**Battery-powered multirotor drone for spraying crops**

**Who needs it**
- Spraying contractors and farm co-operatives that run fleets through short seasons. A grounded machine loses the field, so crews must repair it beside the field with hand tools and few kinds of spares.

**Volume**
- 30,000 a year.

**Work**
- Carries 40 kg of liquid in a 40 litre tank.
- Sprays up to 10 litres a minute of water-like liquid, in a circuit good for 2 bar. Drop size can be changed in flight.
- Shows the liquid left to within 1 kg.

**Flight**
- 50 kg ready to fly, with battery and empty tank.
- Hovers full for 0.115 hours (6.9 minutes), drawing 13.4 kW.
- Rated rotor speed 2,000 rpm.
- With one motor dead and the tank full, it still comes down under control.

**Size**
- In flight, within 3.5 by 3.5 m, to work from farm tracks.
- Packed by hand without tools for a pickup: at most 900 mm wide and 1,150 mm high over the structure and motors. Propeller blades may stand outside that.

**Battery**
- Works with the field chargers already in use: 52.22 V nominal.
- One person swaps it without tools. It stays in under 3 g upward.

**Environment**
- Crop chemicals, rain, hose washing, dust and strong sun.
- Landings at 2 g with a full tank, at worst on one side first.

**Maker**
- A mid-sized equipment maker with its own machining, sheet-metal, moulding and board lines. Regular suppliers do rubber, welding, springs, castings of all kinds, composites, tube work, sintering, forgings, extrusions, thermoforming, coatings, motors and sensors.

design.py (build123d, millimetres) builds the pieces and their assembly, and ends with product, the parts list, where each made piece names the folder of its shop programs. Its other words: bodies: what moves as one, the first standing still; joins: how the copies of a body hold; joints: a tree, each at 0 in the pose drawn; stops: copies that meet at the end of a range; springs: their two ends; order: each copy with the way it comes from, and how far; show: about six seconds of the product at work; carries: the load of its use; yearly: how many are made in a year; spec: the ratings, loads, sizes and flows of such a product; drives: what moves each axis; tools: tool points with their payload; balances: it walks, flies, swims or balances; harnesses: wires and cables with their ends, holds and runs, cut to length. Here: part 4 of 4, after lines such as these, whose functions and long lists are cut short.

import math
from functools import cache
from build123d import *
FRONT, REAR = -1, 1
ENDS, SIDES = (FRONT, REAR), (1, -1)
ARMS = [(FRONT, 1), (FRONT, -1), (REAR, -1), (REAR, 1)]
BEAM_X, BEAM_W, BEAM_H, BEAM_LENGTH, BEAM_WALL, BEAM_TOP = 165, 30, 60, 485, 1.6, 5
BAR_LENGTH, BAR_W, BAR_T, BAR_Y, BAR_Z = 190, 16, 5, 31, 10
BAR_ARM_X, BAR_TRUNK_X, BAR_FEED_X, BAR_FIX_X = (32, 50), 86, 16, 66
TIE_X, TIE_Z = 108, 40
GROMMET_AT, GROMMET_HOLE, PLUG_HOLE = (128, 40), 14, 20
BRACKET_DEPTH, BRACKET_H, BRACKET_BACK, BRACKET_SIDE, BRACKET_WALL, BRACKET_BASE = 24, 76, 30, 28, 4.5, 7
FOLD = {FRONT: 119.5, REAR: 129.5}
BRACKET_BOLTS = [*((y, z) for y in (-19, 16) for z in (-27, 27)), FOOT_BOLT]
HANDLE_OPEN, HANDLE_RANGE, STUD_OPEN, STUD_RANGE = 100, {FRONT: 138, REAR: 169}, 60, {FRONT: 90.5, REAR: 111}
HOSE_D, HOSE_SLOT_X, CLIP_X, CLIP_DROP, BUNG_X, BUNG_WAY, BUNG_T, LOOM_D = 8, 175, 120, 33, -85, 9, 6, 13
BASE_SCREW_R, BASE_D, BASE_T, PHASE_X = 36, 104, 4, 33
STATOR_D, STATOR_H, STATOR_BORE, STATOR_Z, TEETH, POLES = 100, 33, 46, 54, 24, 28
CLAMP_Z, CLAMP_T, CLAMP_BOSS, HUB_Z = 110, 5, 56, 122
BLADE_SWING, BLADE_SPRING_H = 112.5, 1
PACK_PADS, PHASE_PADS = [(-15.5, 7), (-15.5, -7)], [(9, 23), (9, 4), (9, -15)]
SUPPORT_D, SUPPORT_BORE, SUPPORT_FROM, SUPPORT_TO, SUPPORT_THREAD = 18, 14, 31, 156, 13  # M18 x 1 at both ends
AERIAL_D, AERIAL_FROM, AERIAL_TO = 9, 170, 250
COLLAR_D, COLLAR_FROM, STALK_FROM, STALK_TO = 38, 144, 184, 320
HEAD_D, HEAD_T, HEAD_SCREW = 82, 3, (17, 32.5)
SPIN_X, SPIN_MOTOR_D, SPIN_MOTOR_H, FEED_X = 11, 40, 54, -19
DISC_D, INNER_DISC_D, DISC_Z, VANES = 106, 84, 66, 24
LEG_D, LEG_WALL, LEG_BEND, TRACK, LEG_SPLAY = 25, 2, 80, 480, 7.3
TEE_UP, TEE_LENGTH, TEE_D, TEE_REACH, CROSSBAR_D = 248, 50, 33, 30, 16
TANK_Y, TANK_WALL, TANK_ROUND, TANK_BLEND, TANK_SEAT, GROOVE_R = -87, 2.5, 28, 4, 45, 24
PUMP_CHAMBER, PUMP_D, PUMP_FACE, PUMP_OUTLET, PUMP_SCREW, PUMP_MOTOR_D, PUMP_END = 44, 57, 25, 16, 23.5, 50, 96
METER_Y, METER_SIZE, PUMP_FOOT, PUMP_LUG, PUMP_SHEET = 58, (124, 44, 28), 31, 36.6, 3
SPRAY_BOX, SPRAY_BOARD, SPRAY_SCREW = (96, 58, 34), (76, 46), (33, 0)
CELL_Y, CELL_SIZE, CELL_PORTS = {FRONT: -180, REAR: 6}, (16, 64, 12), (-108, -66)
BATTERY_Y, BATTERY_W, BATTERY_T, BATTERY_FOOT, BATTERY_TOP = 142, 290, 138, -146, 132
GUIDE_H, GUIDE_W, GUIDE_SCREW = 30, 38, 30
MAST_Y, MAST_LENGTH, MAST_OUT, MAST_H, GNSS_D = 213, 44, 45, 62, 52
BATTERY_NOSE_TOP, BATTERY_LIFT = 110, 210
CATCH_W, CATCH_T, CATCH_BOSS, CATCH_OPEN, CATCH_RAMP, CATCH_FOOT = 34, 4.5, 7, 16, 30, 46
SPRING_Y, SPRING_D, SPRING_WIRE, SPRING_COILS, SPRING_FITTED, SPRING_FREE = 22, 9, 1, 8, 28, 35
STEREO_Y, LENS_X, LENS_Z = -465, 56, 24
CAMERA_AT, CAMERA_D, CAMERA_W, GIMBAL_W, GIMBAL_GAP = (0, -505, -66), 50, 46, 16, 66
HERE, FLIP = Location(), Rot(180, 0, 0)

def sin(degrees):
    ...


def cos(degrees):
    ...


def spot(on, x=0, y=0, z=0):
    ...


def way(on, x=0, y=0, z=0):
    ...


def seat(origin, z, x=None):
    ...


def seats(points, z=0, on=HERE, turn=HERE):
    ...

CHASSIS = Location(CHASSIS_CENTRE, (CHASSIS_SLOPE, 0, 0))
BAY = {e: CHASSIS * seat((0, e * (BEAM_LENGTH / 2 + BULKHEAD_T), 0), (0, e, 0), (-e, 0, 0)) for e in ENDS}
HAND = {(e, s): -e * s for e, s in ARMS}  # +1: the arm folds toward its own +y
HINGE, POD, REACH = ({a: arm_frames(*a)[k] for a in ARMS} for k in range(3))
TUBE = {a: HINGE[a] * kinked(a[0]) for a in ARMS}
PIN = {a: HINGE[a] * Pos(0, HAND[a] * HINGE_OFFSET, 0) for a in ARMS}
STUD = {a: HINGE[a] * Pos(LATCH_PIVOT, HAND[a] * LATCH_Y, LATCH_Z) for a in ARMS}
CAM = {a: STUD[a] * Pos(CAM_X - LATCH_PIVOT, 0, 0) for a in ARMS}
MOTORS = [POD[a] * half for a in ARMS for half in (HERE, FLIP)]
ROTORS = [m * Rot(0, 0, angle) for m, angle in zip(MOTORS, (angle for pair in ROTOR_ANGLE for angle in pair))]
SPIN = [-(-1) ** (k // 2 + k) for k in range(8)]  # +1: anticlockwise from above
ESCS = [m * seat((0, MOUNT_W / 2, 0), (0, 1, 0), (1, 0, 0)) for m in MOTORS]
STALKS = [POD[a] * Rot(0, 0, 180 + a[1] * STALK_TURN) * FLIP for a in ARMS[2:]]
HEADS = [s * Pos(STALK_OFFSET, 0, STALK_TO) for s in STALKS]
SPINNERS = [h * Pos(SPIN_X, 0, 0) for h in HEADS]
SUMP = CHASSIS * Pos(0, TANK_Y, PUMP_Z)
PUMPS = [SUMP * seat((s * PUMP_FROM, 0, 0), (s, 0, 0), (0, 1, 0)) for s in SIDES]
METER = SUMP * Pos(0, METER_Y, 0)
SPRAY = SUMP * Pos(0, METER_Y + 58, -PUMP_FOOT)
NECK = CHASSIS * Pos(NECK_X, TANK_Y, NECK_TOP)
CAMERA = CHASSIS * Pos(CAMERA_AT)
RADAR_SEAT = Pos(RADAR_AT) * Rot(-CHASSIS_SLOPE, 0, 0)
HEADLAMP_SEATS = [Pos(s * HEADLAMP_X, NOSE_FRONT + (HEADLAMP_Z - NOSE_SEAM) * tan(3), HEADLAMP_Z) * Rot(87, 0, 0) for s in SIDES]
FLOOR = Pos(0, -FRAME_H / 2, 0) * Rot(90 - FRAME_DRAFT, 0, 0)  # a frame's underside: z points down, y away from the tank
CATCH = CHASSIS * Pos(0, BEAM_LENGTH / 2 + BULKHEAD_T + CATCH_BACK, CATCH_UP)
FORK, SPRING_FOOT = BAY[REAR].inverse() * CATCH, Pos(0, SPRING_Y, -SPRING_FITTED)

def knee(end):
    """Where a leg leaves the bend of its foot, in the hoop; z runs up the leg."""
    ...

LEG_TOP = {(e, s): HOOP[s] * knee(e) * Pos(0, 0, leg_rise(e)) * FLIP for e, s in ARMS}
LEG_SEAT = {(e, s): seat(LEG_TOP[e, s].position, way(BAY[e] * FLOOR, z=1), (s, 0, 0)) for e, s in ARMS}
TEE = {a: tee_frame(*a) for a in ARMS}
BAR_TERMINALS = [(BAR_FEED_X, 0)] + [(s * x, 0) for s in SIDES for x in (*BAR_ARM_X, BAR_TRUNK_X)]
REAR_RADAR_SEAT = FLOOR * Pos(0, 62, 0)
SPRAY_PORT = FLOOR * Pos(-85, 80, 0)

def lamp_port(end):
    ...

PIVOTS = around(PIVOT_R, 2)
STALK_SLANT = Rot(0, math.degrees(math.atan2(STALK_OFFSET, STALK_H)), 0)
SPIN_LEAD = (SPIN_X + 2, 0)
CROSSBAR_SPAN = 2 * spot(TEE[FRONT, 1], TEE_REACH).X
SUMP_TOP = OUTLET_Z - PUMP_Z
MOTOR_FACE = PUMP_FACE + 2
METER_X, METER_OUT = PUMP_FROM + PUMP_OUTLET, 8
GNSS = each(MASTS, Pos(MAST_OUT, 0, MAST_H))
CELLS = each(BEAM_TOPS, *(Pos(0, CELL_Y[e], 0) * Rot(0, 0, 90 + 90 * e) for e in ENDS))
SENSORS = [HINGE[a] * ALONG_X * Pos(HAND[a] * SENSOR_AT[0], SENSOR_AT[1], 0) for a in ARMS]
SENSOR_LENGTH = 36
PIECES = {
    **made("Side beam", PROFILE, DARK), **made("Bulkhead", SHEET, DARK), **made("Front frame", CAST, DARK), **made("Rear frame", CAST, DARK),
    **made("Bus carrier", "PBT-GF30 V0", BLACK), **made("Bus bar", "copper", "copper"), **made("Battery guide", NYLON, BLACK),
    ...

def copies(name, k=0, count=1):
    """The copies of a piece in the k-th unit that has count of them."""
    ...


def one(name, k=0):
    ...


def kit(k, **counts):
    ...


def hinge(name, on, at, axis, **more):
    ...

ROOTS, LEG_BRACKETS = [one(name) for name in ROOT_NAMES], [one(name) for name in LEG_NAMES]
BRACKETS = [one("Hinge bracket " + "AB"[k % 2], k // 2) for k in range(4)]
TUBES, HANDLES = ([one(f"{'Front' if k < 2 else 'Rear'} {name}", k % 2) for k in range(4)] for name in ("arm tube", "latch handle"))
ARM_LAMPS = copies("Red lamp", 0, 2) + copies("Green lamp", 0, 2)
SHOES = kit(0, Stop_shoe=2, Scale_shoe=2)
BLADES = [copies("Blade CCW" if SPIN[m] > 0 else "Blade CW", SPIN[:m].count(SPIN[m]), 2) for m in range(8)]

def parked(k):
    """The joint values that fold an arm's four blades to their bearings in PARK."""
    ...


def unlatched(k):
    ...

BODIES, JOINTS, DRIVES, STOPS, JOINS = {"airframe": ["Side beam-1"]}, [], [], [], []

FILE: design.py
for k, arm in enumerate(ARMS):
    name, stud, swivel, handle, end = f"arm {k + 1}", f"latch stud {k + 1}", f"latch swivel {k + 1}", f"latch handle {k + 1}", arm[0]
    BODIES[name] = [ROOTS[k], TUBES[k], ARM_LAMPS[k], *kit(k, Hinge_bush=2, Root_screw=2, Arm_cuff=1, Cable_bung=1, Motor_mount=2, Mount_screw=4, Motor_base=2, Base_screw=8, Stator=2, Bearing_outer_ring=4,
                    ESC_case=2, Thermal_pad=2, ESC_board=2, ESC_board_screw=4, ESC_case_screw=8, Pod_cover=2, Pod_screw=4, Support_tube=1)]
    BODIES[name] += kit(k, Aerial_holder=1, Radio_aerial=1) if end == FRONT else kit(
        k - 2, Hose_clip=1, Stalk_collar=1, Atomizer_stalk=1, Stalk_nut=1, Atomizer_head=1, Head_screw=4, Solenoid_valve=1, Atomizer_motor=1, Atomizer_screw=2)
    BODIES[stud], BODIES[swivel], BODIES[handle] = kit(k, Short_latch_pin=1, Latch_screw=1), kit(k, Long_latch_pin=1), [HANDLES[k]]
    first = parked(k) | parked(3 - k) | unlatched(k) | (unlatched(3 - k) | {f"arm {4 - k}": FOLD[FRONT]} if end == REAR else {})
    JOINTS += [hinge(swivel, stud, CAM[arm], (1, 0, 0), slack=True),  # free on the screw while the latch is open
               hinge(handle, swivel, CAM[arm], (0, -1, 0), range=[0, HANDLE_RANGE[end]], holds_by=[HANDLES[k], ROOTS[k]]),
               hinge(stud, "airframe", STUD[arm], (0, -1, 0), range=[0, STUD_RANGE[end]], after={handle: HANDLE_OPEN}, holds_by="hand"),
               hinge(name, "airframe", PIN[arm], (0, 0, HAND[arm]), range=[0, FOLD[end]], after=first, holds_by=[HANDLES[k], ROOTS[k]])]  # folded, its weight keeps it on its stop
    STOPS += [{"joint": name, "at": at, "between": [ROOTS[k], BRACKETS[k]]} for at in (0, FOLD[end])] + [{"joint": handle, "at": 0, "between": [HANDLES[k], TUBES[k]]}]
    JOINS += [[TUBES[k], c, "glue"] for c in (ROOTS[k], ARM_LAMPS[k], *kit(k, Arm_cuff=1, Cable_bung=1), *[one("Hose clip", k - 2)] * (end == REAR))]
    JOINS += [[c, ROOTS[k], "press"] for c in copies("Hinge bush", k, 2)] + [[c, TUBES[k], "clamp"] for c in copies("Motor mount", k, 2)]
    JOINS += [["Tank-1", SHOES[k], "rests"], [one("Carrier nut", k), one("Bulkhead", k // 2), "press"], *([c, "Nose tray-1", "press"] for c in kit(k, Standoff=1, Tray_nut=1))]
for m, rotor in enumerate(ROTORS):
    name = f"rotor {m + 1}"
    BODIES[name] = kit(m, Magnet_rotor=1, Rotor_bell=1, Motor_shaft=1, Bearing_inner_ring=2, Wave_washer=1, Circlip=1, Blade_clamp=2, Clamp_screw=4, Blade_bush=2, Blade_washer=4, Blade_spring=2, Pivot_bolt=2, Pivot_nut=2)
    if m % 2 == 0:
        BODIES[name].append(one("Hub cap", m // 2))
        JOINS.append([one("Hub cap", m // 2), one("Blade clamp", 2 * m + 1), "press"])
    JOINTS.append(hinge(name, f"arm {m // 2 + 1}", rotor * Pos(0, 0, HUB_Z), (0, 0, SPIN[m] * SIDES[m % 2])))
    DRIVES.append({"joint": name, "by": kit(m, Stator=1, Magnet_rotor=1), "rated": 19, "peak": 26, "speed": 2300 * 6})  # a laden hover takes 9 N m
    JOINS += [[*kit(m, Stator=1, Motor_base=1), "glue"], [*kit(m, Magnet_rotor=1, Rotor_bell=1), "glue"], [*kit(m, Motor_shaft=1, Rotor_bell=1), "press"],
              [*kit(m, Circlip=1, Motor_shaft=1), "snap"], [*kit(m, Thermal_pad=1, ESC_case=1), "glue"]]
    JOINS += [[c, one("Motor base", m), "press"] for c in copies("Bearing outer ring", m, 2)] + [[c, one("Motor shaft", m), "press"] for c in copies("Bearing inner ring", m, 2)]  # inner rings: transition fits
    for n, pivot in enumerate(seats(PIVOTS, HUB_Z, rotor)):
        BODIES[f"blade {2 * m + n + 1}"] = [BLADES[m][n]]
        JOINTS.append(hinge(f"blade {2 * m + n + 1}", name, pivot, (0, 0, 1), range=[-BLADE_SWING, BLADE_SWING], holds_by=[one("Blade washer", 4 * m + n), BLADES[m][n]]))
for k in range(2):
    BODIES[f"atomizer {k + 1}"], BODIES[f"pump {k + 1}"] = kit(k, Atomizer_shaft=1, Inner_disc=1, Outer_disc=1, Disc_nut=1), kit(k, Pump_rotor=1, Impeller=1, Impeller_magnet=1, Impeller_bush=1)  # one body for two rotors that magnets couple through the wall
    JOINTS += [hinge(f"atomizer {k + 1}", f"arm {k + 3}", SPINNERS[k] * Pos(0, 0, DISC_Z), (0, 0, 1)), hinge(f"pump {k + 1}", "airframe", PUMPS[k] * Pos(0, 0, MOTOR_FACE), (0, 0, 1))]
    DRIVES += [{"joint": f"atomizer {k + 1}", "by": kit(k, Atomizer_motor=1, Atomizer_shaft=1), "rated": 0.15, "peak": 0.3, "speed": 14000 * 6},
               {"joint": f"pump {k + 1}", "by": kit(k, Pump_motor=1, Pump_rotor=1), "rated": 0.15, "peak": 0.3, "speed": 9000 * 6}]
    JOINS += [[one("Pump casing", k), "Sump-1", "weld"], [*kit(k, Pump_spindle=1, Pump_wall=1), "press"], [*kit(k, Impeller=1, Impeller_bush=1), "overmould"],
              [*kit(k, Impeller=1, Impeller_magnet=1), "overmould"], [*kit(k, Impeller_magnet=1, Pump_rotor=1), "magnet"], [one("Socket nut", k), "Bulkhead-2", "press"]]
BODIES["battery latch"], BODIES["battery"] = ["Battery latch-1"], ["Battery-1"]
JOINTS += [hinge("battery latch", "airframe", CATCH, (-1, 0, 0), range=[0, CATCH_OPEN]),  # the pack clicks in under its own weight; a thumb on the lever frees it
           hinge("battery", "airframe", CHASSIS * Pos(0, BATTERY_Y, BEAM_H / 2 + GUIDE_H), (0, 0, 1), type="slide", range=[0, BATTERY_LIFT], comes_out=True,
                 after={"battery latch": CATCH_OPEN}, holds_by="hand")]
STOPS += [{"joint": "battery latch", "at": at, "between": ["Battery latch-1", "Rear frame-1"]} for at in (0, CATCH_OPEN)] + [{"joint": "battery", "at": 0, "between": ["Battery-1", "Battery guide-1"]}]
SPRINGS = [{"copy": "Battery latch spring-1", "from": ["airframe", spot(CATCH * SPRING_FOOT)], "to": ["battery latch", spot(CATCH, y=SPRING_Y)]}]
JOINS.append(["Battery latch pin-1", "Rear frame-1", "press"])
BODIES["camera tilt"] = ["Camera-1"]
JOINTS.append(hinge("camera tilt", "airframe", CAMERA, (1, 0, 0), range=[-15, 90]))
DRIVES.append({"joint": "camera tilt", "by": ["Gimbal motor-1", "Camera-1"], "rated": 0.03, "peak": 0.06, "speed": 90})
JOINS += [["Sump-1", "Tank-1", "weld"], ["Radar dome-1", "Radar-1", "glue"], ["Filler neck-1", "Tank-1", "weld"]]


# Order of assembly
def put(names, frame=None, x=0, y=0, z=0):
    """They come from (x, y, z) of that frame."""
    names = [names] if isinstance(names, str) else names
    return {"put": names, **({"from": way(frame, x, y, z), "travel": round(math.hypot(x, y, z))} if frame else {})}


def aside(name, steps, frame=None, x=0, y=0, z=0):
    return [{"group": name, "steps": steps}, put("@" + name, frame, x, y, z)]


def bay_steps(k, bay):
    return [put(copies("Bulkhead grommet", k, 2), bay, z=10), put(one("Bus carrier", k), bay, z=30), put(copies("Carrier screw", k, 2), bay, z=30),
            put(copies("Bus bar", k, 2), bay, z=30), put(copies("Bar screw", k, 4), bay, z=30), put(one("Hub board", k), bay, z=30), put(copies("Hub screw", k, 4), bay, z=30)]


def frame_steps(k, name):
    steps = [put(one(name))]
    for n in (2 * k, 2 * k + 1):
        face = HINGE[ARMS[n]]
        steps += [put(BRACKETS[n], face, 30), put(copies("Bracket bolt", n, len(BRACKET_BOLTS)), face, 45), put(copies("Bracket nut", n, len(BRACKET_BOLTS)), face, -15), put(one("Lock sensor", n), face, 45)]
    latch = [put("Battery latch spring-1", CATCH, z=45), put("Battery latch-1", CATCH, z=40), put("Battery latch pin-1", CATCH, 50)]
    return steps + [put("Frame grommet-1", BAY[REAR] * FLOOR, z=10), *latch] * k


def gear_steps():
    steps = []
    for n, side in enumerate(SIDES):
        half = [put(one("Landing hoop", n))]
        for k in (ARMS.index((e, side)) for e in ENDS):
            top = LEG_TOP[ARMS[k]]
            half += [put(one("Tee clamp", k), top, z=-330), put(LEG_BRACKETS[k], top, z=-60), put(one("Leg bolt", k), top, y=50), put(one("Leg nut", k), top, y=-15)]
        steps += aside(f"skid {n + 1}", half, CHASSIS, z=-40)
    steps += [put(copies("Leg screw", k, 4), LEG_SEAT[a], z=25) for k, a in enumerate(ARMS)]
    steps += [put(one("Crossbar", k), knee(e), z=-50) for k, e in enumerate(ENDS)]
    return steps + [step for k, a in enumerate(ARMS) for step in (put(kit(k, Tee_bolt=1, Collar_bolt=1), TEE[a], y=-50), put(copies("Tee nut", k, 2), TEE[a], y=15))]


def motor_steps(m):
    at, bearing = MOTORS[m], lambda n: kit(2 * m + n, Bearing_outer_ring=1, Bearing_inner_ring=1)
    bell = [put(one("Rotor bell", m)), put(one("Motor shaft", m), at, z=80), put(one("Magnet rotor", m), at, z=-60)]
    return [put(one("Motor base", m)), put(bearing(0), at, z=-20), put(bearing(1), at, z=20), put(one("Stator", m), at, z=50), *aside(f"bell {m + 1}", bell, at, z=60),
            put(one("Wave washer", m), at, z=-15), put(one("Circlip", m), at, z=-15), put(one("Motor mount", m), at, z=-30), put(copies("Base screw", m, 4), at, z=-50)]


def controller_steps(m):
    at = ESCS[m]
    return [put(one("ESC case", m)), put(one("Thermal pad", m), at, z=-20), put(one("ESC board", m), at, z=-20), put(copies("ESC board screw", m, 2), at, z=-20)]


def arm_steps(k):
    arm = ARMS[k]
    pod, tube, pin, face = POD[arm], TUBE[arm], PIN[arm], HINGE[arm]
    boom = [put(ROOTS[k]), *(put(c, pin, z=25 * s) for c, s in zip(copies("Hinge bush", k, 2), SIDES)), put(TUBES[k], tube, 80),
            *(put(c, tube, y=20 * s) for c, s in zip(copies("Root screw", k, 2), SIDES)), *[put(one("Hose clip", k - 2), tube, 540)] * (arm[0] == REAR),
            *(put(c, tube, 180) for c in [one("Arm cuff", k), ARM_LAMPS[k]][::arm[0]]), put(one("Cable bung", k), tube, 50)]
    for m in (2 * k, 2 * k + 1):
        boom += aside(f"motor {m + 1}", motor_steps(m), MOTORS[m], z=50)
    boom += [put(copies("Mount screw", m, 2), MOTORS[m], z=30) for m in (2 * k, 2 * k + 1)] + [put(one("Support tube", k), pod, z=-100)]
    for m in (2 * k, 2 * k + 1):
        boom += [*aside(f"controller {m + 1}", controller_steps(m), ESCS[m], z=40), put(copies("ESC case screw", m, 4), ESCS[m], z=30)]
    lever = [put(HANDLES[k]), put(one("Long latch pin", k), face, y=30)]
    return [put(one("Short latch pin", k), face, y=-25 * HAND[arm]), *aside(f"boom {k + 1}", boom, face, 60),
            put(one("Hinge pin", k), pin, z=90), put(one("Hinge washer", k), pin, z=-15), put(one("Hinge screw", k), pin, z=-20),
            *aside(f"handle {k + 1}", lever, face, z=30), {"put": [one("Latch screw", k)], "path": [way(face, x=1) * 41, way(face, z=1) * 30]}]


def atomizer_steps(k):
    at = HEADS[k]
    head = [put(one("Atomizer head", k)), put(kit(k, Atomizer_motor=1, Atomizer_shaft=1), at, z=70), put(copies("Atomizer screw", k, 2), at, z=-20), put(one("Solenoid valve", k), at, z=-20)]
    return [put(one("Stalk collar", k), at, z=30), put(one("Atomizer stalk", k), at, z=30), {"put": [one("Stalk nut", k)], "path": [way(at, z=1) * 9, way(at * STALK_SLANT, z=1) * 160]},
            *aside(f"spray head {k + 1}", head, at, z=50), put(copies("Head screw", k, 4), at, z=70), *(put(c, at, z=30) for c in kit(k, Inner_disc=1, Outer_disc=1, Disc_nut=1))]


def propeller_steps(m):
    at, washers = ROTORS[m], copies("Blade washer", m, 4)
    stack = [copies("Blade spring", m, 2), washers[:2], BLADES[m], washers[2:]]
    layers = [copies("Blade bush", m, 2), *stack[::SIDES[m % 2]], one("Blade clamp", 2 * m + 1), copies("Pivot bolt", m, 2)]
    propeller = [put(one("Blade clamp", 2 * m)), *(put(layer, at, z=40) for layer in layers), put(copies("Pivot nut", m, 2), at, z=-20)]
    return [*aside(f"propeller {m + 1}", propeller, at, z=70), put(copies("Clamp screw", m, 4), at, z=60), *[put(one("Hub cap", m // 2), at, z=20)] * (m % 2 == 0)]


def nose_steps():
    at = CHASSIS
    gimbal = [put("Camera bracket-1"), put(["Gimbal motor-1", "Camera-1"], at, z=-60), put(copies("Gimbal screw with thread lock", 0, 2), at, 20)]
    tray = [put("Nose tray-1"), put(copies("Standoff", 0, 4), at, z=-15), put(copies("Tray nut", 0, 4), at, z=10),
            put("Flight board-1", at, z=20), put("Avionics cover-1", at, z=20), put(copies("Avionics screw", 0, 4), at, z=30),
            put("Stereo camera-1", at, z=20), put(copies("Stereo screw", 0, 2), at, z=-20), *aside("gimbal", gimbal, at, z=-20), put(copies("Camera bracket screw", 0, 2), at, z=20)]
    shell = [put("Nose shell-1"), put("Radar-1", at * RADAR_SEAT, z=20), put(copies("Radar screw", 0, 3), at * RADAR_SEAT, z=-20), put("Radar dome-1", at * RADAR_SEAT, z=120),
             *(put(kit(k, Headlamp=1, Headlamp_lens=1), at * p, z=20) for k, p in enumerate(HEADLAMP_SEATS)), put(copies("Headlamp screw", 0, 4), at * HEADLAMP_SEATS[0], z=-20)]
    return [*aside("avionics", tray, at, y=-30), put(copies("Tray screw with thread lock", 0, 4), at, y=-30), *aside("nose", shell, at, z=120), {"put": ["Nose pan-1"], "path": [way(at, z=-1) * 90, way(at, y=-1) * 220]},
            put(copies("Pan screw", 0, 4), at, z=-100), put(copies("Shell screw", 0, 4), at, z=-30)]


def tank_steps():
    steps = [put("Tank-1"), put("Filler neck-1", NECK, z=20), put("Sump-1", SUMP, z=-20), put("Strainer-1", SUMP, z=-70)]
    for k, at in enumerate(PUMPS):
        wheel = [put(one("Impeller", k)), put(kit(k, Impeller_magnet=1, Impeller_bush=1), at, z=15)]  # the impeller is moulded round both
        wall = [put(one("Pump wall", k)), put(one("Pump spindle", k), at, z=-20), *aside(f"wheel {k + 1}", wheel, at, z=-20)]
        steps += [put(one("Pump casing", k), at, z=20), put(one("Pump O-ring", k), at, z=15), *aside(f"wet end {k + 1}", wall, at, z=25),
                  put(kit(k, Pump_motor=1, Pump_rotor=1), at, z=20), put(copies("Pump screw", k, 4), at, z=20)]
    lid = [put("Spray box lid-1"), put(copies("Lid grommet", 0, 3), SPRAY, z=10)]
    box = [put("Pump bracket-1"), put("Spray box-1", SPRAY, z=20), put("Spray board-1", SPRAY, z=30), put(copies("Spray board screw", 0, 2), SPRAY, z=35)]
    cap = [put("Tank cap-1"), put("Cap gasket-1", NECK, z=-40), put("Breather valve-1", NECK, z=20)]
    return steps + [put("Flow meter-1", SUMP, y=20), *aside("spray electrics", box, SUMP, z=-60), put(copies("Pump bracket screw", 0, 6), SUMP, z=-20),
                    {"group": "lid", "steps": lid}, {"put": ["@lid"], "path": [way(SPRAY, z=1) * 10, way(SPRAY, y=1) * 100]}, put(copies("Lid screw", 0, 2), SPRAY, z=20), *aside("cap", cap, NECK, z=40)]


ORDER = [put("Bulkhead-1"), put(copies("Carrier nut", 0, 2), BAY[FRONT], z=-10), put(copies("Side beam", 0, 2), CHASSIS, y=30),
         *aside("rear wall", [put("Bulkhead-2"), put(copies("Carrier nut", 1, 2), BAY[REAR], z=-10), put(copies("Socket nut", 0, 2), BAY[REAR], z=10)], CHASSIS, y=30),
         *(put(copies("Beam screw with thread lock", k, 8), BAY[e], z=25) for k, e in enumerate(ENDS)), put("Battery socket-1", BAY[REAR], z=-30), put(copies("Socket screw", 0, 2), BAY[REAR], z=-40)]
for k, (end, name) in enumerate(zip(ENDS, ("Front frame", "Rear frame"))):
    ORDER += [*bay_steps(k, BAY[end]), *aside(name.lower(), frame_steps(k, name), BAY[end], z=70), put(copies("Frame screw with thread lock", k, 8), BAY[end], z=-20)]
ORDER += [put(copies("Post screw", 0, 2), BAY[REAR], z=120), *gear_steps(), put(copies("Load cell", 0, 4), CHASSIS, z=20), put(copies("Scale screw", 0, 8), CHASSIS, z=20),
          put(SHOES, CHASSIS, z=20), put(copies("Shoe screw", 0, 4), CHASSIS, z=20),
          put(kit(0, Battery_guide=2, Antenna_mast=2), CHASSIS, z=20), put(copies("Rail screw", 0, 8), CHASSIS, z=30), put(copies("GNSS antenna", 0, 2), CHASSIS, z=20),
          put(copies("Antenna screw", 0, 4), CHASSIS, z=-20), put("Rear radar-1", BAY[REAR] * FLOOR, z=20), put(copies("Rear radar screw", 0, 2), BAY[REAR] * FLOOR, z=70)]
for k in range(4):
    ORDER += arm_steps(k)
ORDER += [put(copies("Terminal screw", k, 2 * len(BAR_TERMINALS)), BAY[end], z=120) for k, end in enumerate(ENDS)]
for m in range(8):
    ORDER += [put(one("Pod cover", m), ESCS[m], z=90), put(copies("Pod screw", m, 2), ESCS[m], z=40), *propeller_steps(m)]
for k in range(2):
    ORDER += [*(put(c, MOTORS[2 * k + 1], z=30) for c in kit(k, Aerial_holder=1, Radio_aerial=1)), *atomizer_steps(k)]
ORDER += [*nose_steps(), {"group": "tank", "steps": tank_steps()}, {"put": ["@tank"], "path": [Vector(0, 0, 290), way(CHASSIS, z=1) * 250]},
          put("Rear cover-1", BAY[REAR], z=30), put(copies("Rear cover screw", 0, 4), BAY[REAR], z=45), put("Battery-1", CHASSIS, z=350)]  # its lip swings the latch back


# Wiring and hoses
# 52 V, 240 A in a laden hover: battery (fuse and switch inside) > socket > rear bus bars > trunks in the side beams > front bus bars.
#   Each ESC board takes up to 38 A without end from the bars through its arm's harness, and drives its sensorless motor through three phase leads.
# 52 V, 14.5 A: bars > hub board > fuses of 6.3 and 5 A > atomizer motors (arm harnesses), spray board and pumps (tank lead), flight board (nose lead).
# 12 V, 1 A a converter: hub boards > lamps, valves, lock sensors, load cells, GNSS and rear radar; spray board > flow meter;
#   flight board > radar, stereo camera, gimbal and headlamps. One CAN bus joins all boards; the battery's switch cuts all drives.
CAN_CORES = [("GND", "black"), ("CANH", "yellow"), ("CANL", "green")]
POLES_OF_PACK = [("VBAT", "red", 1), ("GND", "black", -1)]  # net, colour, side of its bus bar
HUB_PORTS = {"J5": (58, -13), "J6": (-58, -13), "J7": (44, 12), "J8": (-44, 12), "J9": (32, 12), "J10": (-32, 13), "J11": (28, -13), "J12": (-24, -13)}


def socket(on, ref, **more):
    return {"board": on, "ref": ref, "keyed": "label", **more}


def tail(on, at, by="lead", **more):
    """The wires leave along z of that frame, in a row along its y."""
    return {"on": on, "by": by, "at": at.position, "out": way(at, z=1), "row": way(at, y=1), **more}


def lug(k, side, x, bearing):
    bay = BAY[ENDS[k]]
    return {"on": one("Bus bar", 2 * k + SIDES.index(side)), "by": "ring M5", "at": spot(bay, x, side * BAR_Y, BAR_Z + BAR_T), "out": way(bay, cos(bearing), side * sin(bearing)), "row": way(bay, z=1)}


def hold(frame, at, along, **by):
    return {"at": spot(frame, *at), "along": way(frame, *along), **by}


def led(frame, *points, side=1):
    return [spot(frame, side * x, y, z) for x, y, z in points]


def run(start, length, points, end):
    return [start, length, *points, end]


def sleeved(*way_and_length):
    return {"via": run(*way_and_length), "cover": "sleeve"}


def cable(name, after, start, length, points, end, cores=None, kind="4x0.08 twisted-pair cable", d=3.2, amps=0.4, rail="+12V"):
    cores = [[net, str(pin), str(pin), colour, amps if pin < 3 else 0.05] for pin, (net, colour) in enumerate([(rail, "red"), *(cores or CAN_CORES)], 1) if net]
    return {"name": name, "after": after, "ends": {"a": start, "b": end}, "runs": [run("a", length, points, "b")],
            "cables": [{"kind": kind, "d": d, "from": "a", "to": "b", "cores": cores}]}


def twisted(start, end, mm2, d, amps, *cores):
    """PTFE wires twisted together without a jacket; a core is its net, colour and two pins."""
    return {"kind": f"{len(cores)}x{mm2} PTFE twisted-pair flex cable", "d": d, "from": start, "to": end, "cores": [[net, str(a), str(b), colour, amps] for net, colour, a, b in cores]}


def to_hub(name, after, start, length, points, k, ref, **more):
    return cable(name, after, start, length, points + led(BAY[ENDS[k]], (*HUB_PORTS[ref], 45)), socket(one("Hub board", k), ref), **more)


def arm_harness(k):
    arm = ARMS[k]
    end, hand, pod, bay, n = arm[0], HAND[arm], POD[arm], BAY[arm[0]], 1 + (HAND[arm] < 0)
    fitted, lamp = f"@boom {k + 1}", TUBE[arm] * lamp_port(end)
    ends = {"hub": socket(one("Hub board", k // 2), f"J{n + 1}", after=fitted, fitted_in_place=True), "lamp": tail(ARM_LAMPS[k], lamp * FLIP)}
    holds = {"post": hold(bay, (hand * TIE_X, 0, TIE_Z + 7.5), (hand, 0, 0), tie=one("Bus carrier", k // 2), after=fitted),
             "tap": hold(lamp, (-40, 0, -18), (1, 0, 0)), "mouth": hold(pod, (BUNG_X, 0, BUNG_WAY), (1, 0, 0), by=one("Cable bung", k))}
    through = led(bay, (150, 0, 70), side=hand) + led(HINGE[arm], (-BRACKET_DEPTH, 0, 0)) + led(TUBE[arm], (40, 0, 0), (160, 12, 6), (280, -12, 6), (400, 12, 6))
    runs = [run("hub", 65, led(bay, (72, 0, 46), side=hand), "post"), sleeved("post", 720 if end == FRONT else 705, through, "tap"),
            run("tap", 50, led(lamp, (-8, 0, -10)), "lamp"), sleeved("tap", 155 if end == FRONT else 97, [], "mouth")]
    wires, cables = [], [twisted("hub", "lamp", 0.08, 1.6, 0.1, ("+12V_LOAD", "red", 5, 1), (f"LAMP{n}", "white", 6, 2)),
                         twisted("hub", "can0", 0.05, 1.6, 0.05, *((*core, a, b) for core, a, b in zip(CAN_CORES, (8, 3, 4), (3, 1, 2)))),
                         twisted("can0", "can1", 0.05, 1.6, 0.05, *((*core, pin, pin) for core, pin in zip(CAN_CORES, (3, 1, 2))))]
    for half, m in enumerate((2 * k, 2 * k + 1)):
        power, bus = f"esc{half}", f"can{half}"
        ends |= {power: socket(one("ESC board", m), "J1"), bus: socket(one("ESC board", m), "J5")}
        runs += [run("mouth", 112, led(MOTORS[m], (-45, 7, 5 * SIDES[half]), (-22, 18, 0)), power), run("mouth", 110, led(MOTORS[m], (-42, 10, -10), (-32, 22, -24)), bus)]
        for pin, (net, colour, side) in enumerate(POLES_OF_PACK, 1):
            ends[f"{colour}{half}"] = lug(k // 2, side, hand * BAR_ARM_X[half], 90 - 55 * hand) | {"after": fitted}
            runs.append(run(f"{colour}{half}", (105, 84)[half], led(bay, (BAR_ARM_X[half] + 24, side * 38, 42 - 12 * half), (88, side * 10, 48), side=hand), "post"))
            wires.append([net, f"{colour}{half}.1", f"{power}.{pin}", f"AWG10 silicone {colour}", 38])
    harness = {"name": f"Arm {k + 1}", "after": one("Support tube", k), "ends": ends, "holds": holds, "runs": runs, "wires": wires, "cables": cables}
    down = led(pod, (-30, 0, 12), (3, 0, -12), (4, 0, -SUPPORT_FROM - 10), (4, 0, 10 - SUPPORT_TO))
    if end == FRONT:
        ends |= {"radio": socket("Flight board-1", f"J{6 + n}", exit=way(CHASSIS, y=-1), after="@avionics"), "aerial": tail(one("Radio aerial", k), pod * Pos(0, 0, 4 - AERIAL_FROM), "solder")}
        runs += [run("radio", 165, led(bay, (70, 12, 164), (82, 16, 145), (82, 14, 100), (85, 4, 62), side=hand), "post"), run("mouth", 255, down, "aerial")]
        cables.append({"kind": "coax", "d": 1.4, "from": "radio", "to": "aerial", "amps": 0.1})
        return harness
    head = HEADS[k - 2]
    ends |= {"spinner": tail(one("Atomizer motor", k - 2), head * Pos(*SPIN_LEAD, HEAD_T) * FLIP, "Micro-Fit 2x2", fitted_in_place=True),
             "valve": tail(one("Solenoid valve", k - 2), head * seat((FEED_X + 9, 0, -20), (1, 0, 0)), "JST GH 2")}
    holds["stalk"] = hold(head, (-10, 0, -70), (0.4, 0, 1))
    runs += [{"via": run("mouth", 355, down + led(STALKS[k - 2], (0, 4, STALK_FROM + 8)), "stalk"), "cover": "ties"},
             run("stalk", 85, [], "spinner"), run("stalk", 70, led(head, (0, 0, -30)), "valve")]
    cables += [twisted("hub", "spinner", 0.5, 3, 4.8, (f"VARM{n}", "red", 1, 1), ("GND", "black", 2, 2)),
               twisted("can1", "spinner", 0.05, 1.4, 0.05, *((*core, pin, pin + 2) for pin, core in enumerate(CAN_CORES[1:], 1))),
               twisted("hub", "valve", 0.08, 1.6, 0.25, ("+12V_LOAD", "red", 5, 1), (f"VALVE{n}", "blue", 7, 2))]
    return harness

def phase_leads(m):
    at, phases = MOTORS[m], list(zip("UVW", PHASE_PADS, (5, 0, -5), (90, 98, 112), ("red", "yellow", "blue")))
    return {"name": f"Phases {m + 1}", "after": one("Support tube", m // 2),
            "ends": {"stator": tail(one("Stator", m), at * Pos(PHASE_X, 0, STATOR_Z - 4) * FLIP, pitch=5), **{p: socket(one("ESC board", m), f"J{n}") for n, p in enumerate("UVW", 2)}},
            "runs": [sleeved("stator", length, led(at, (PHASE_X, y, 30), (x + 8, 20, z - 4)), p) for p, (x, z), y, length, _ in phases],
            "wires": [[p, f"stator.{n}", f"{p}.1", f"AWG12 silicone {colour}", 36] for n, (p, *_, colour) in enumerate(phases, 1)]}


def trunk(side):
    ends, holds, runs = {}, {}, [run("duct0", 435, [], "duct1")]
    for k, end in enumerate(ENDS):
        hand = HAND[end, side]
        holds[f"duct{k}"] = hold(BAY[end], (hand * BEAM_X, -6, -35), (0, 0, end))
        for _, colour, pole in POLES_OF_PACK:
            ends[f"{colour}{k}"] = lug(k, pole, hand * BAR_TRUNK_X, 90 - 105 * hand)
            runs.append(run(f"{colour}{k}", 128, led(BAY[end], (142, pole * 14, 26), (BEAM_X, pole * 5 - 3, 0), side=hand), f"duct{k}"))
    return {"name": f"Trunk {1 + (side < 0)}", "after": "Hub board-2", "ends": ends, "holds": holds, "runs": runs,
            "wires": [[net, f"{colour}1.1", f"{colour}0.1", f"16 mm2 silicone {colour}", 78] for net, colour, _ in POLES_OF_PACK]}


def hub_feed(k):
    return {"name": f"Hub feed {k + 1}", "after": one("Hub board", k),
            "ends": {"hub": socket(one("Hub board", k), "J1"), **{colour: lug(k, side, BAR_FEED_X, 130) for _, colour, side in POLES_OF_PACK}},
            "runs": [run("hub", 85, led(BAY[ENDS[k]], (-6, side * 16, 48), (2, side * 42, 32)), colour) for _, colour, side in POLES_OF_PACK],
            "wires": [[net, f"{colour}.1", f"hub.{pin}", f"AWG16 silicone {colour}", 14.5] for pin, (net, colour, _) in enumerate(POLES_OF_PACK, 1)]}


def hose(k):
    arm = ARMS[k + 2]
    side, hoop, beside = arm[1], one("Landing hoop", SIDES.index(arm[1])), arm[1] * (LEG_D + HOSE_D) / 2
    outlet = METER * seat((side * (METER_SIZE[0] / 2 + 8), METER_OUT, 0), (side, 0, 0))
    slot, inside = led(TUBE[arm], (HOSE_SLOT_X, 0, -24), (HOSE_SLOT_X + 50, 0, -16)), led(POD[arm], (-34, 0, -2), (-11, 0, -12), (-2, 0, -36), (-2, 0, -STALK_FROM))
    return {"name": f"Hose {k + 1}", "after": one("Support tube", k + 2),
            "ends": {"meter": tail("Flow meter-1", outlet, "fitting", after="@tank"), "valve": tail(one("Solenoid valve", k), HEADS[k] * Pos(FEED_X, 0, -30) * FLIP, "fitting")},
            "holds": {"low": hold(TEE[arm], (0, beside, 110), (0, 0, 1), tie=hoop, after="@tank"), "high": hold(TEE[arm], (0, beside, 180), (0, 0, 1), tie=hoop, after="@tank"),
                      "arm": hold(TUBE[arm], (CLIP_X, 0, -CLIP_DROP), (1, 0, 0), by=one("Hose clip", k)), "bung": hold(POD[arm], (BUNG_X, 0, -BUNG_WAY), (1, 0, 0), by=one("Cable bung", k + 2))},
            "runs": [run("meter", 425, led(CHASSIS, (150, 20, -335), (195, 215, -310), side=side), "low"), run("low", 70, [], "high"),
                     run("high", 255, led(TUBE[arm], (40, 0, -50)), "arm"), run("arm", 490, slot, "bung"), run("bung", 372, inside, "valve")],
            "cables": [{"kind": "black PU hose", "d": HOSE_D, "from": "meter", "to": "valve"}]}


def sensor_leads(k):
    (end, side), bay, hand, b = ARMS[k], BAY[ARMS[k][0]], HAND[ARMS[k]], k // 2
    n, port = SIDES.index(side), lambda first: f"J{first + (hand < 0)}"
    yield to_hub(f"Lock lead {k + 1}", f"@{'rear' if b else 'front'} frame", tail(one("Lock sensor", k), SENSORS[k] * Pos(0, 0, -SENSOR_LENGTH - 1) * FLIP), 190,
                 led(bay, (155, -32, 48), (95, -25, 72), side=hand), b, port(5), cores=[("GND", "black"), (f"LOCK{1 + (hand < 0)}", "white")], kind="3x0.08 cable", d=3, amps=0.05)
    cell, hole = 2 * n + 1 - b, CELL_PORTS[1 - b]  # the cell whose cable leaves toward this end
    duct = led(CHASSIS, (BEAM_X, hole, 28), (BEAM_X + 3 * end, hole + 30 * end, 14), side=side) + led(bay, (BEAM_X, 15, 5), (140, 24, 55), (75, 22, 80), side=hand)
    yield to_hub(f"Scale lead {cell + 1}", one("Load cell", cell), tail(one("Load cell", cell), CELLS[cell] * seat((0, CELL_SIZE[1] - 8, 3.5), (0, 1, 0))), 605 if b else 430, duct, b, port(7), amps=0.05)
    if end == REAR:
        rim = GNSS[n] * Rot(0, 0, 180 - 25 * side) * seat((GNSS_D / 2, 0, 5), (1, 0, 0))
        inward = led(CHASSIS, (150, 228, 85), (132, 220, 56), side=side) + led(bay, (*GROMMET_AT, -6), (*GROMMET_AT, 12), (110, 32, 62), (65, 20, 72), side=hand)
        yield to_hub(f"GNSS lead {n + 1}", one("GNSS antenna", n), tail(one("GNSS antenna", n), rim), 300, inward, b, port(9), amps=0.1)


def nose_leads():
    at, flight = CHASSIS, lambda ref: socket("Flight board-1", ref)
    yield cable("Nose lead", "@front frame", socket("Hub board-1", "J4"), 180, led(BAY[FRONT], (-20, 4, 65), (25, 28, 100), (55, 42, 126)), flight("J1"), kind="4x0.34 twisted-pair cable", d=5.2, amps=1, rail="VOUT>VBAT")
    yield cable("Radar lead", "@avionics", flight("J2"), 155, led(at, (-55, -414, 40), (-10, -442, 62)), tail("Radar-1", at * RADAR_SEAT * FLIP, "JST PH 4"), kind="4x0.14 twisted-pair cable", d=3.9, amps=1, rail="+12V_RADAR")
    yield cable("Stereo lead", "Stereo camera-1", flight("J3"), 95, led(at, (66, -422, 28), (88, -448, 28)), tail("Stereo camera-1", at * seat((LENS_X + 11, STEREO_Y + 4, 22), (1, 0, 0))))
    yield cable("Gimbal lead", "@gimbal", flight("J4"), 170, led(at, (68, -438, 22), (80, -462, 4), (70, -485, -2), (58, -496, -30), (52, -503, -58)), tail("Gimbal motor-1", CAMERA * seat((GIMBAL_GAP / 2, 0, 0), (1, 0, 0))))
    for n, (name, length, points) in enumerate((("Far headlamp lead", 290, [(-45, -425, 32), (60, -405, 42), (155, -440, 20)]), ("Near headlamp lead", 125, [(-100, -425, 28), (-155, -442, 20)]))):
        yield cable(name, "@avionics", flight(f"J{5 + n}"), length, led(at, *points), tail(one("Headlamp", n), at * HEADLAMP_SEATS[n] * Pos(0, 10, 0) * FLIP, "JST GH 2"),
                    [("LAMPS", "white")], "2x0.14 cable", 3, 0.5, "+12V_LAMP")


def tank_leads():
    board, top = "Spray board-1", SPRAY_BOX[2]
    down = led(BAY[REAR], (-35, -4, 75), (-75, -22, 84)) + led(BAY[REAR] * SPRAY_PORT, (0, 0, -8), (0, 0, 20))
    lead = cable("Tank lead", "Spray board-1", socket("Hub board-2", "J4", after="@tank"), 0, [], socket(board, "J1"), kind="4x0.5 twisted-pair cable", d=5.6, amps=4.2, rail="VOUT>VBAT")
    bar = Pos(spot(TEE[REAR, 1], TEE_REACH)) * Pos(50 - CROSSBAR_SPAN / 2, 0, CROSSBAR_D / 2 + 2.8)
    yield lead | {"holds": {"bar": hold(bar, (0, 0, 0), (-1, 0, 0), tie="Crossbar-2", after="@tank")},
                  "runs": [run("a", 460, down + led(bar, (45, 0, 40)), "bar"), run("bar", 375, led(bar, (-45, -40, 0)) + led(SPRAY, (0, 40, top + 35), (0, 0, top + 5)), "b")]}
    for n, side in enumerate(SIDES):
        gland = PUMPS[n] * Rot(0, 0, 45 * side) * seat((PUMP_MOTOR_D / 2, 0, 82), (1, 0, 0))
        yield cable(f"Pump lead {n + 1}", "@spray electrics", tail(one("Pump motor", n), gland), 200, led(SPRAY, (85, -40, top + 42), (32, -4, top + 30), (21, 1, top), side=side),
                    socket(board, f"J{n + 2}", fitted_in_place=True), [("GND", "black"), (f"PWM{n + 1}", "white"), (f"TACHO{n + 1}", "yellow")], "4x0.34 cable", 4.8, 2.1, f"VPUMP{n + 1}")
    yield cable("Meter lead", "@spray electrics", tail("Flow meter-1", METER * Pos(-18, 8, METER_SIZE[2] / 2)), 110, led(SPRAY, (-18, -26, top + 36), (-19, -3, top)),
                socket(board, "J4", fitted_in_place=True), [("GND", "black"), ("FLOW1", "white"), ("FLOW2", "yellow")], "4x0.08 cable", amps=0.1)


BACKBONE = led(BAY[FRONT], (*HUB_PORTS["J11"], 45), (70, -20, 82), (150, 4, 40), *((BEAM_X + 6, 9, -z) for z in (0, 120, 240, 360))) + led(BAY[REAR], (-BEAM_X - 6, 9, 0), (-150, 4, 40), (-70, -20, 82))
HARNESSES = [*map(trunk, SIDES), *map(hub_feed, range(2)), *map(arm_harness, range(4)), *map(phase_leads, range(8)), *map(hose, range(2)),
             *(lead for k in range(4) for lead in sensor_leads(k)), *nose_leads(), *tank_leads(),
             to_hub("Backbone", "Hub board-2", socket("Hub board-1", "J11"), 980, BACKBONE, 1, "J12", kind="3x0.08 twisted-pair cable", d=3, amps=0.05, rail=None),
             to_hub("Rear radar lead", "Rear radar-1", tail("Rear radar-1", BAY[REAR] * REAR_RADAR_SEAT * FLIP), 90, led(BAY[REAR], (8, -25, 62)), 1, "J11")]

def running(turns):
    return {d["joint"]: 360 * turns for d in DRIVES if d["joint"] != "camera tilt"}


def on_all_arms(values):
    return {joint: value + 720 * joint.startswith("rotor") for k in range(4) for joint, value in values(k).items()}


product = {
    "name": "Agricultural spraying drone with eight coaxial rotors",
    "yearly": 30000,
    "pieces": PIECES,
    "bodies": BODIES,
    "joins": JOINS,
    "joints": JOINTS,
    "stops": STOPS,
    "springs": SPRINGS,
    "drives": DRIVES,
    "tools": [{"on": "Tank-1", "at": spot(CHASSIS, 0, TANK_Y, -30), "payload_kg": 40}],
    "carries": [{"on": ["Tank-1"], "newtons": 400}],
    "balances": True,
    "harnesses": HARNESSES,
    "order": ORDER,
    "show": [{"light": True, "move": running(2) | {"camera tilt": 80}, "seconds": 2.4, "steady": True},
             {"move": on_all_arms(parked) | {f"latch handle {k + 1}": HANDLE_OPEN for k in range(4)}, "seconds": 1.2}, {"move": on_all_arms(unlatched), "seconds": 0.4},
             *({"move": {f"arm {k + 1}": FOLD[ARMS[k][0]]}, "seconds": 0.7} for k in (0, 3, 1, 2))],  # one side after the other, so that it doesn't tip
    "spec": {"size": [3150, 2800, None], "grams": 50000, "volts": 52.22, "watts": 13400, "run_hours": 0.115, "rpm": 2000,
             "flows": [{"of": "water", "bar": 2, "in": spot(SUMP, z=SUMP_TOP + 2), "out": spot(METER, s * (METER_SIZE[0] / 2 + 5), METER_OUT), "bore": 4} for s in SIDES]},
}
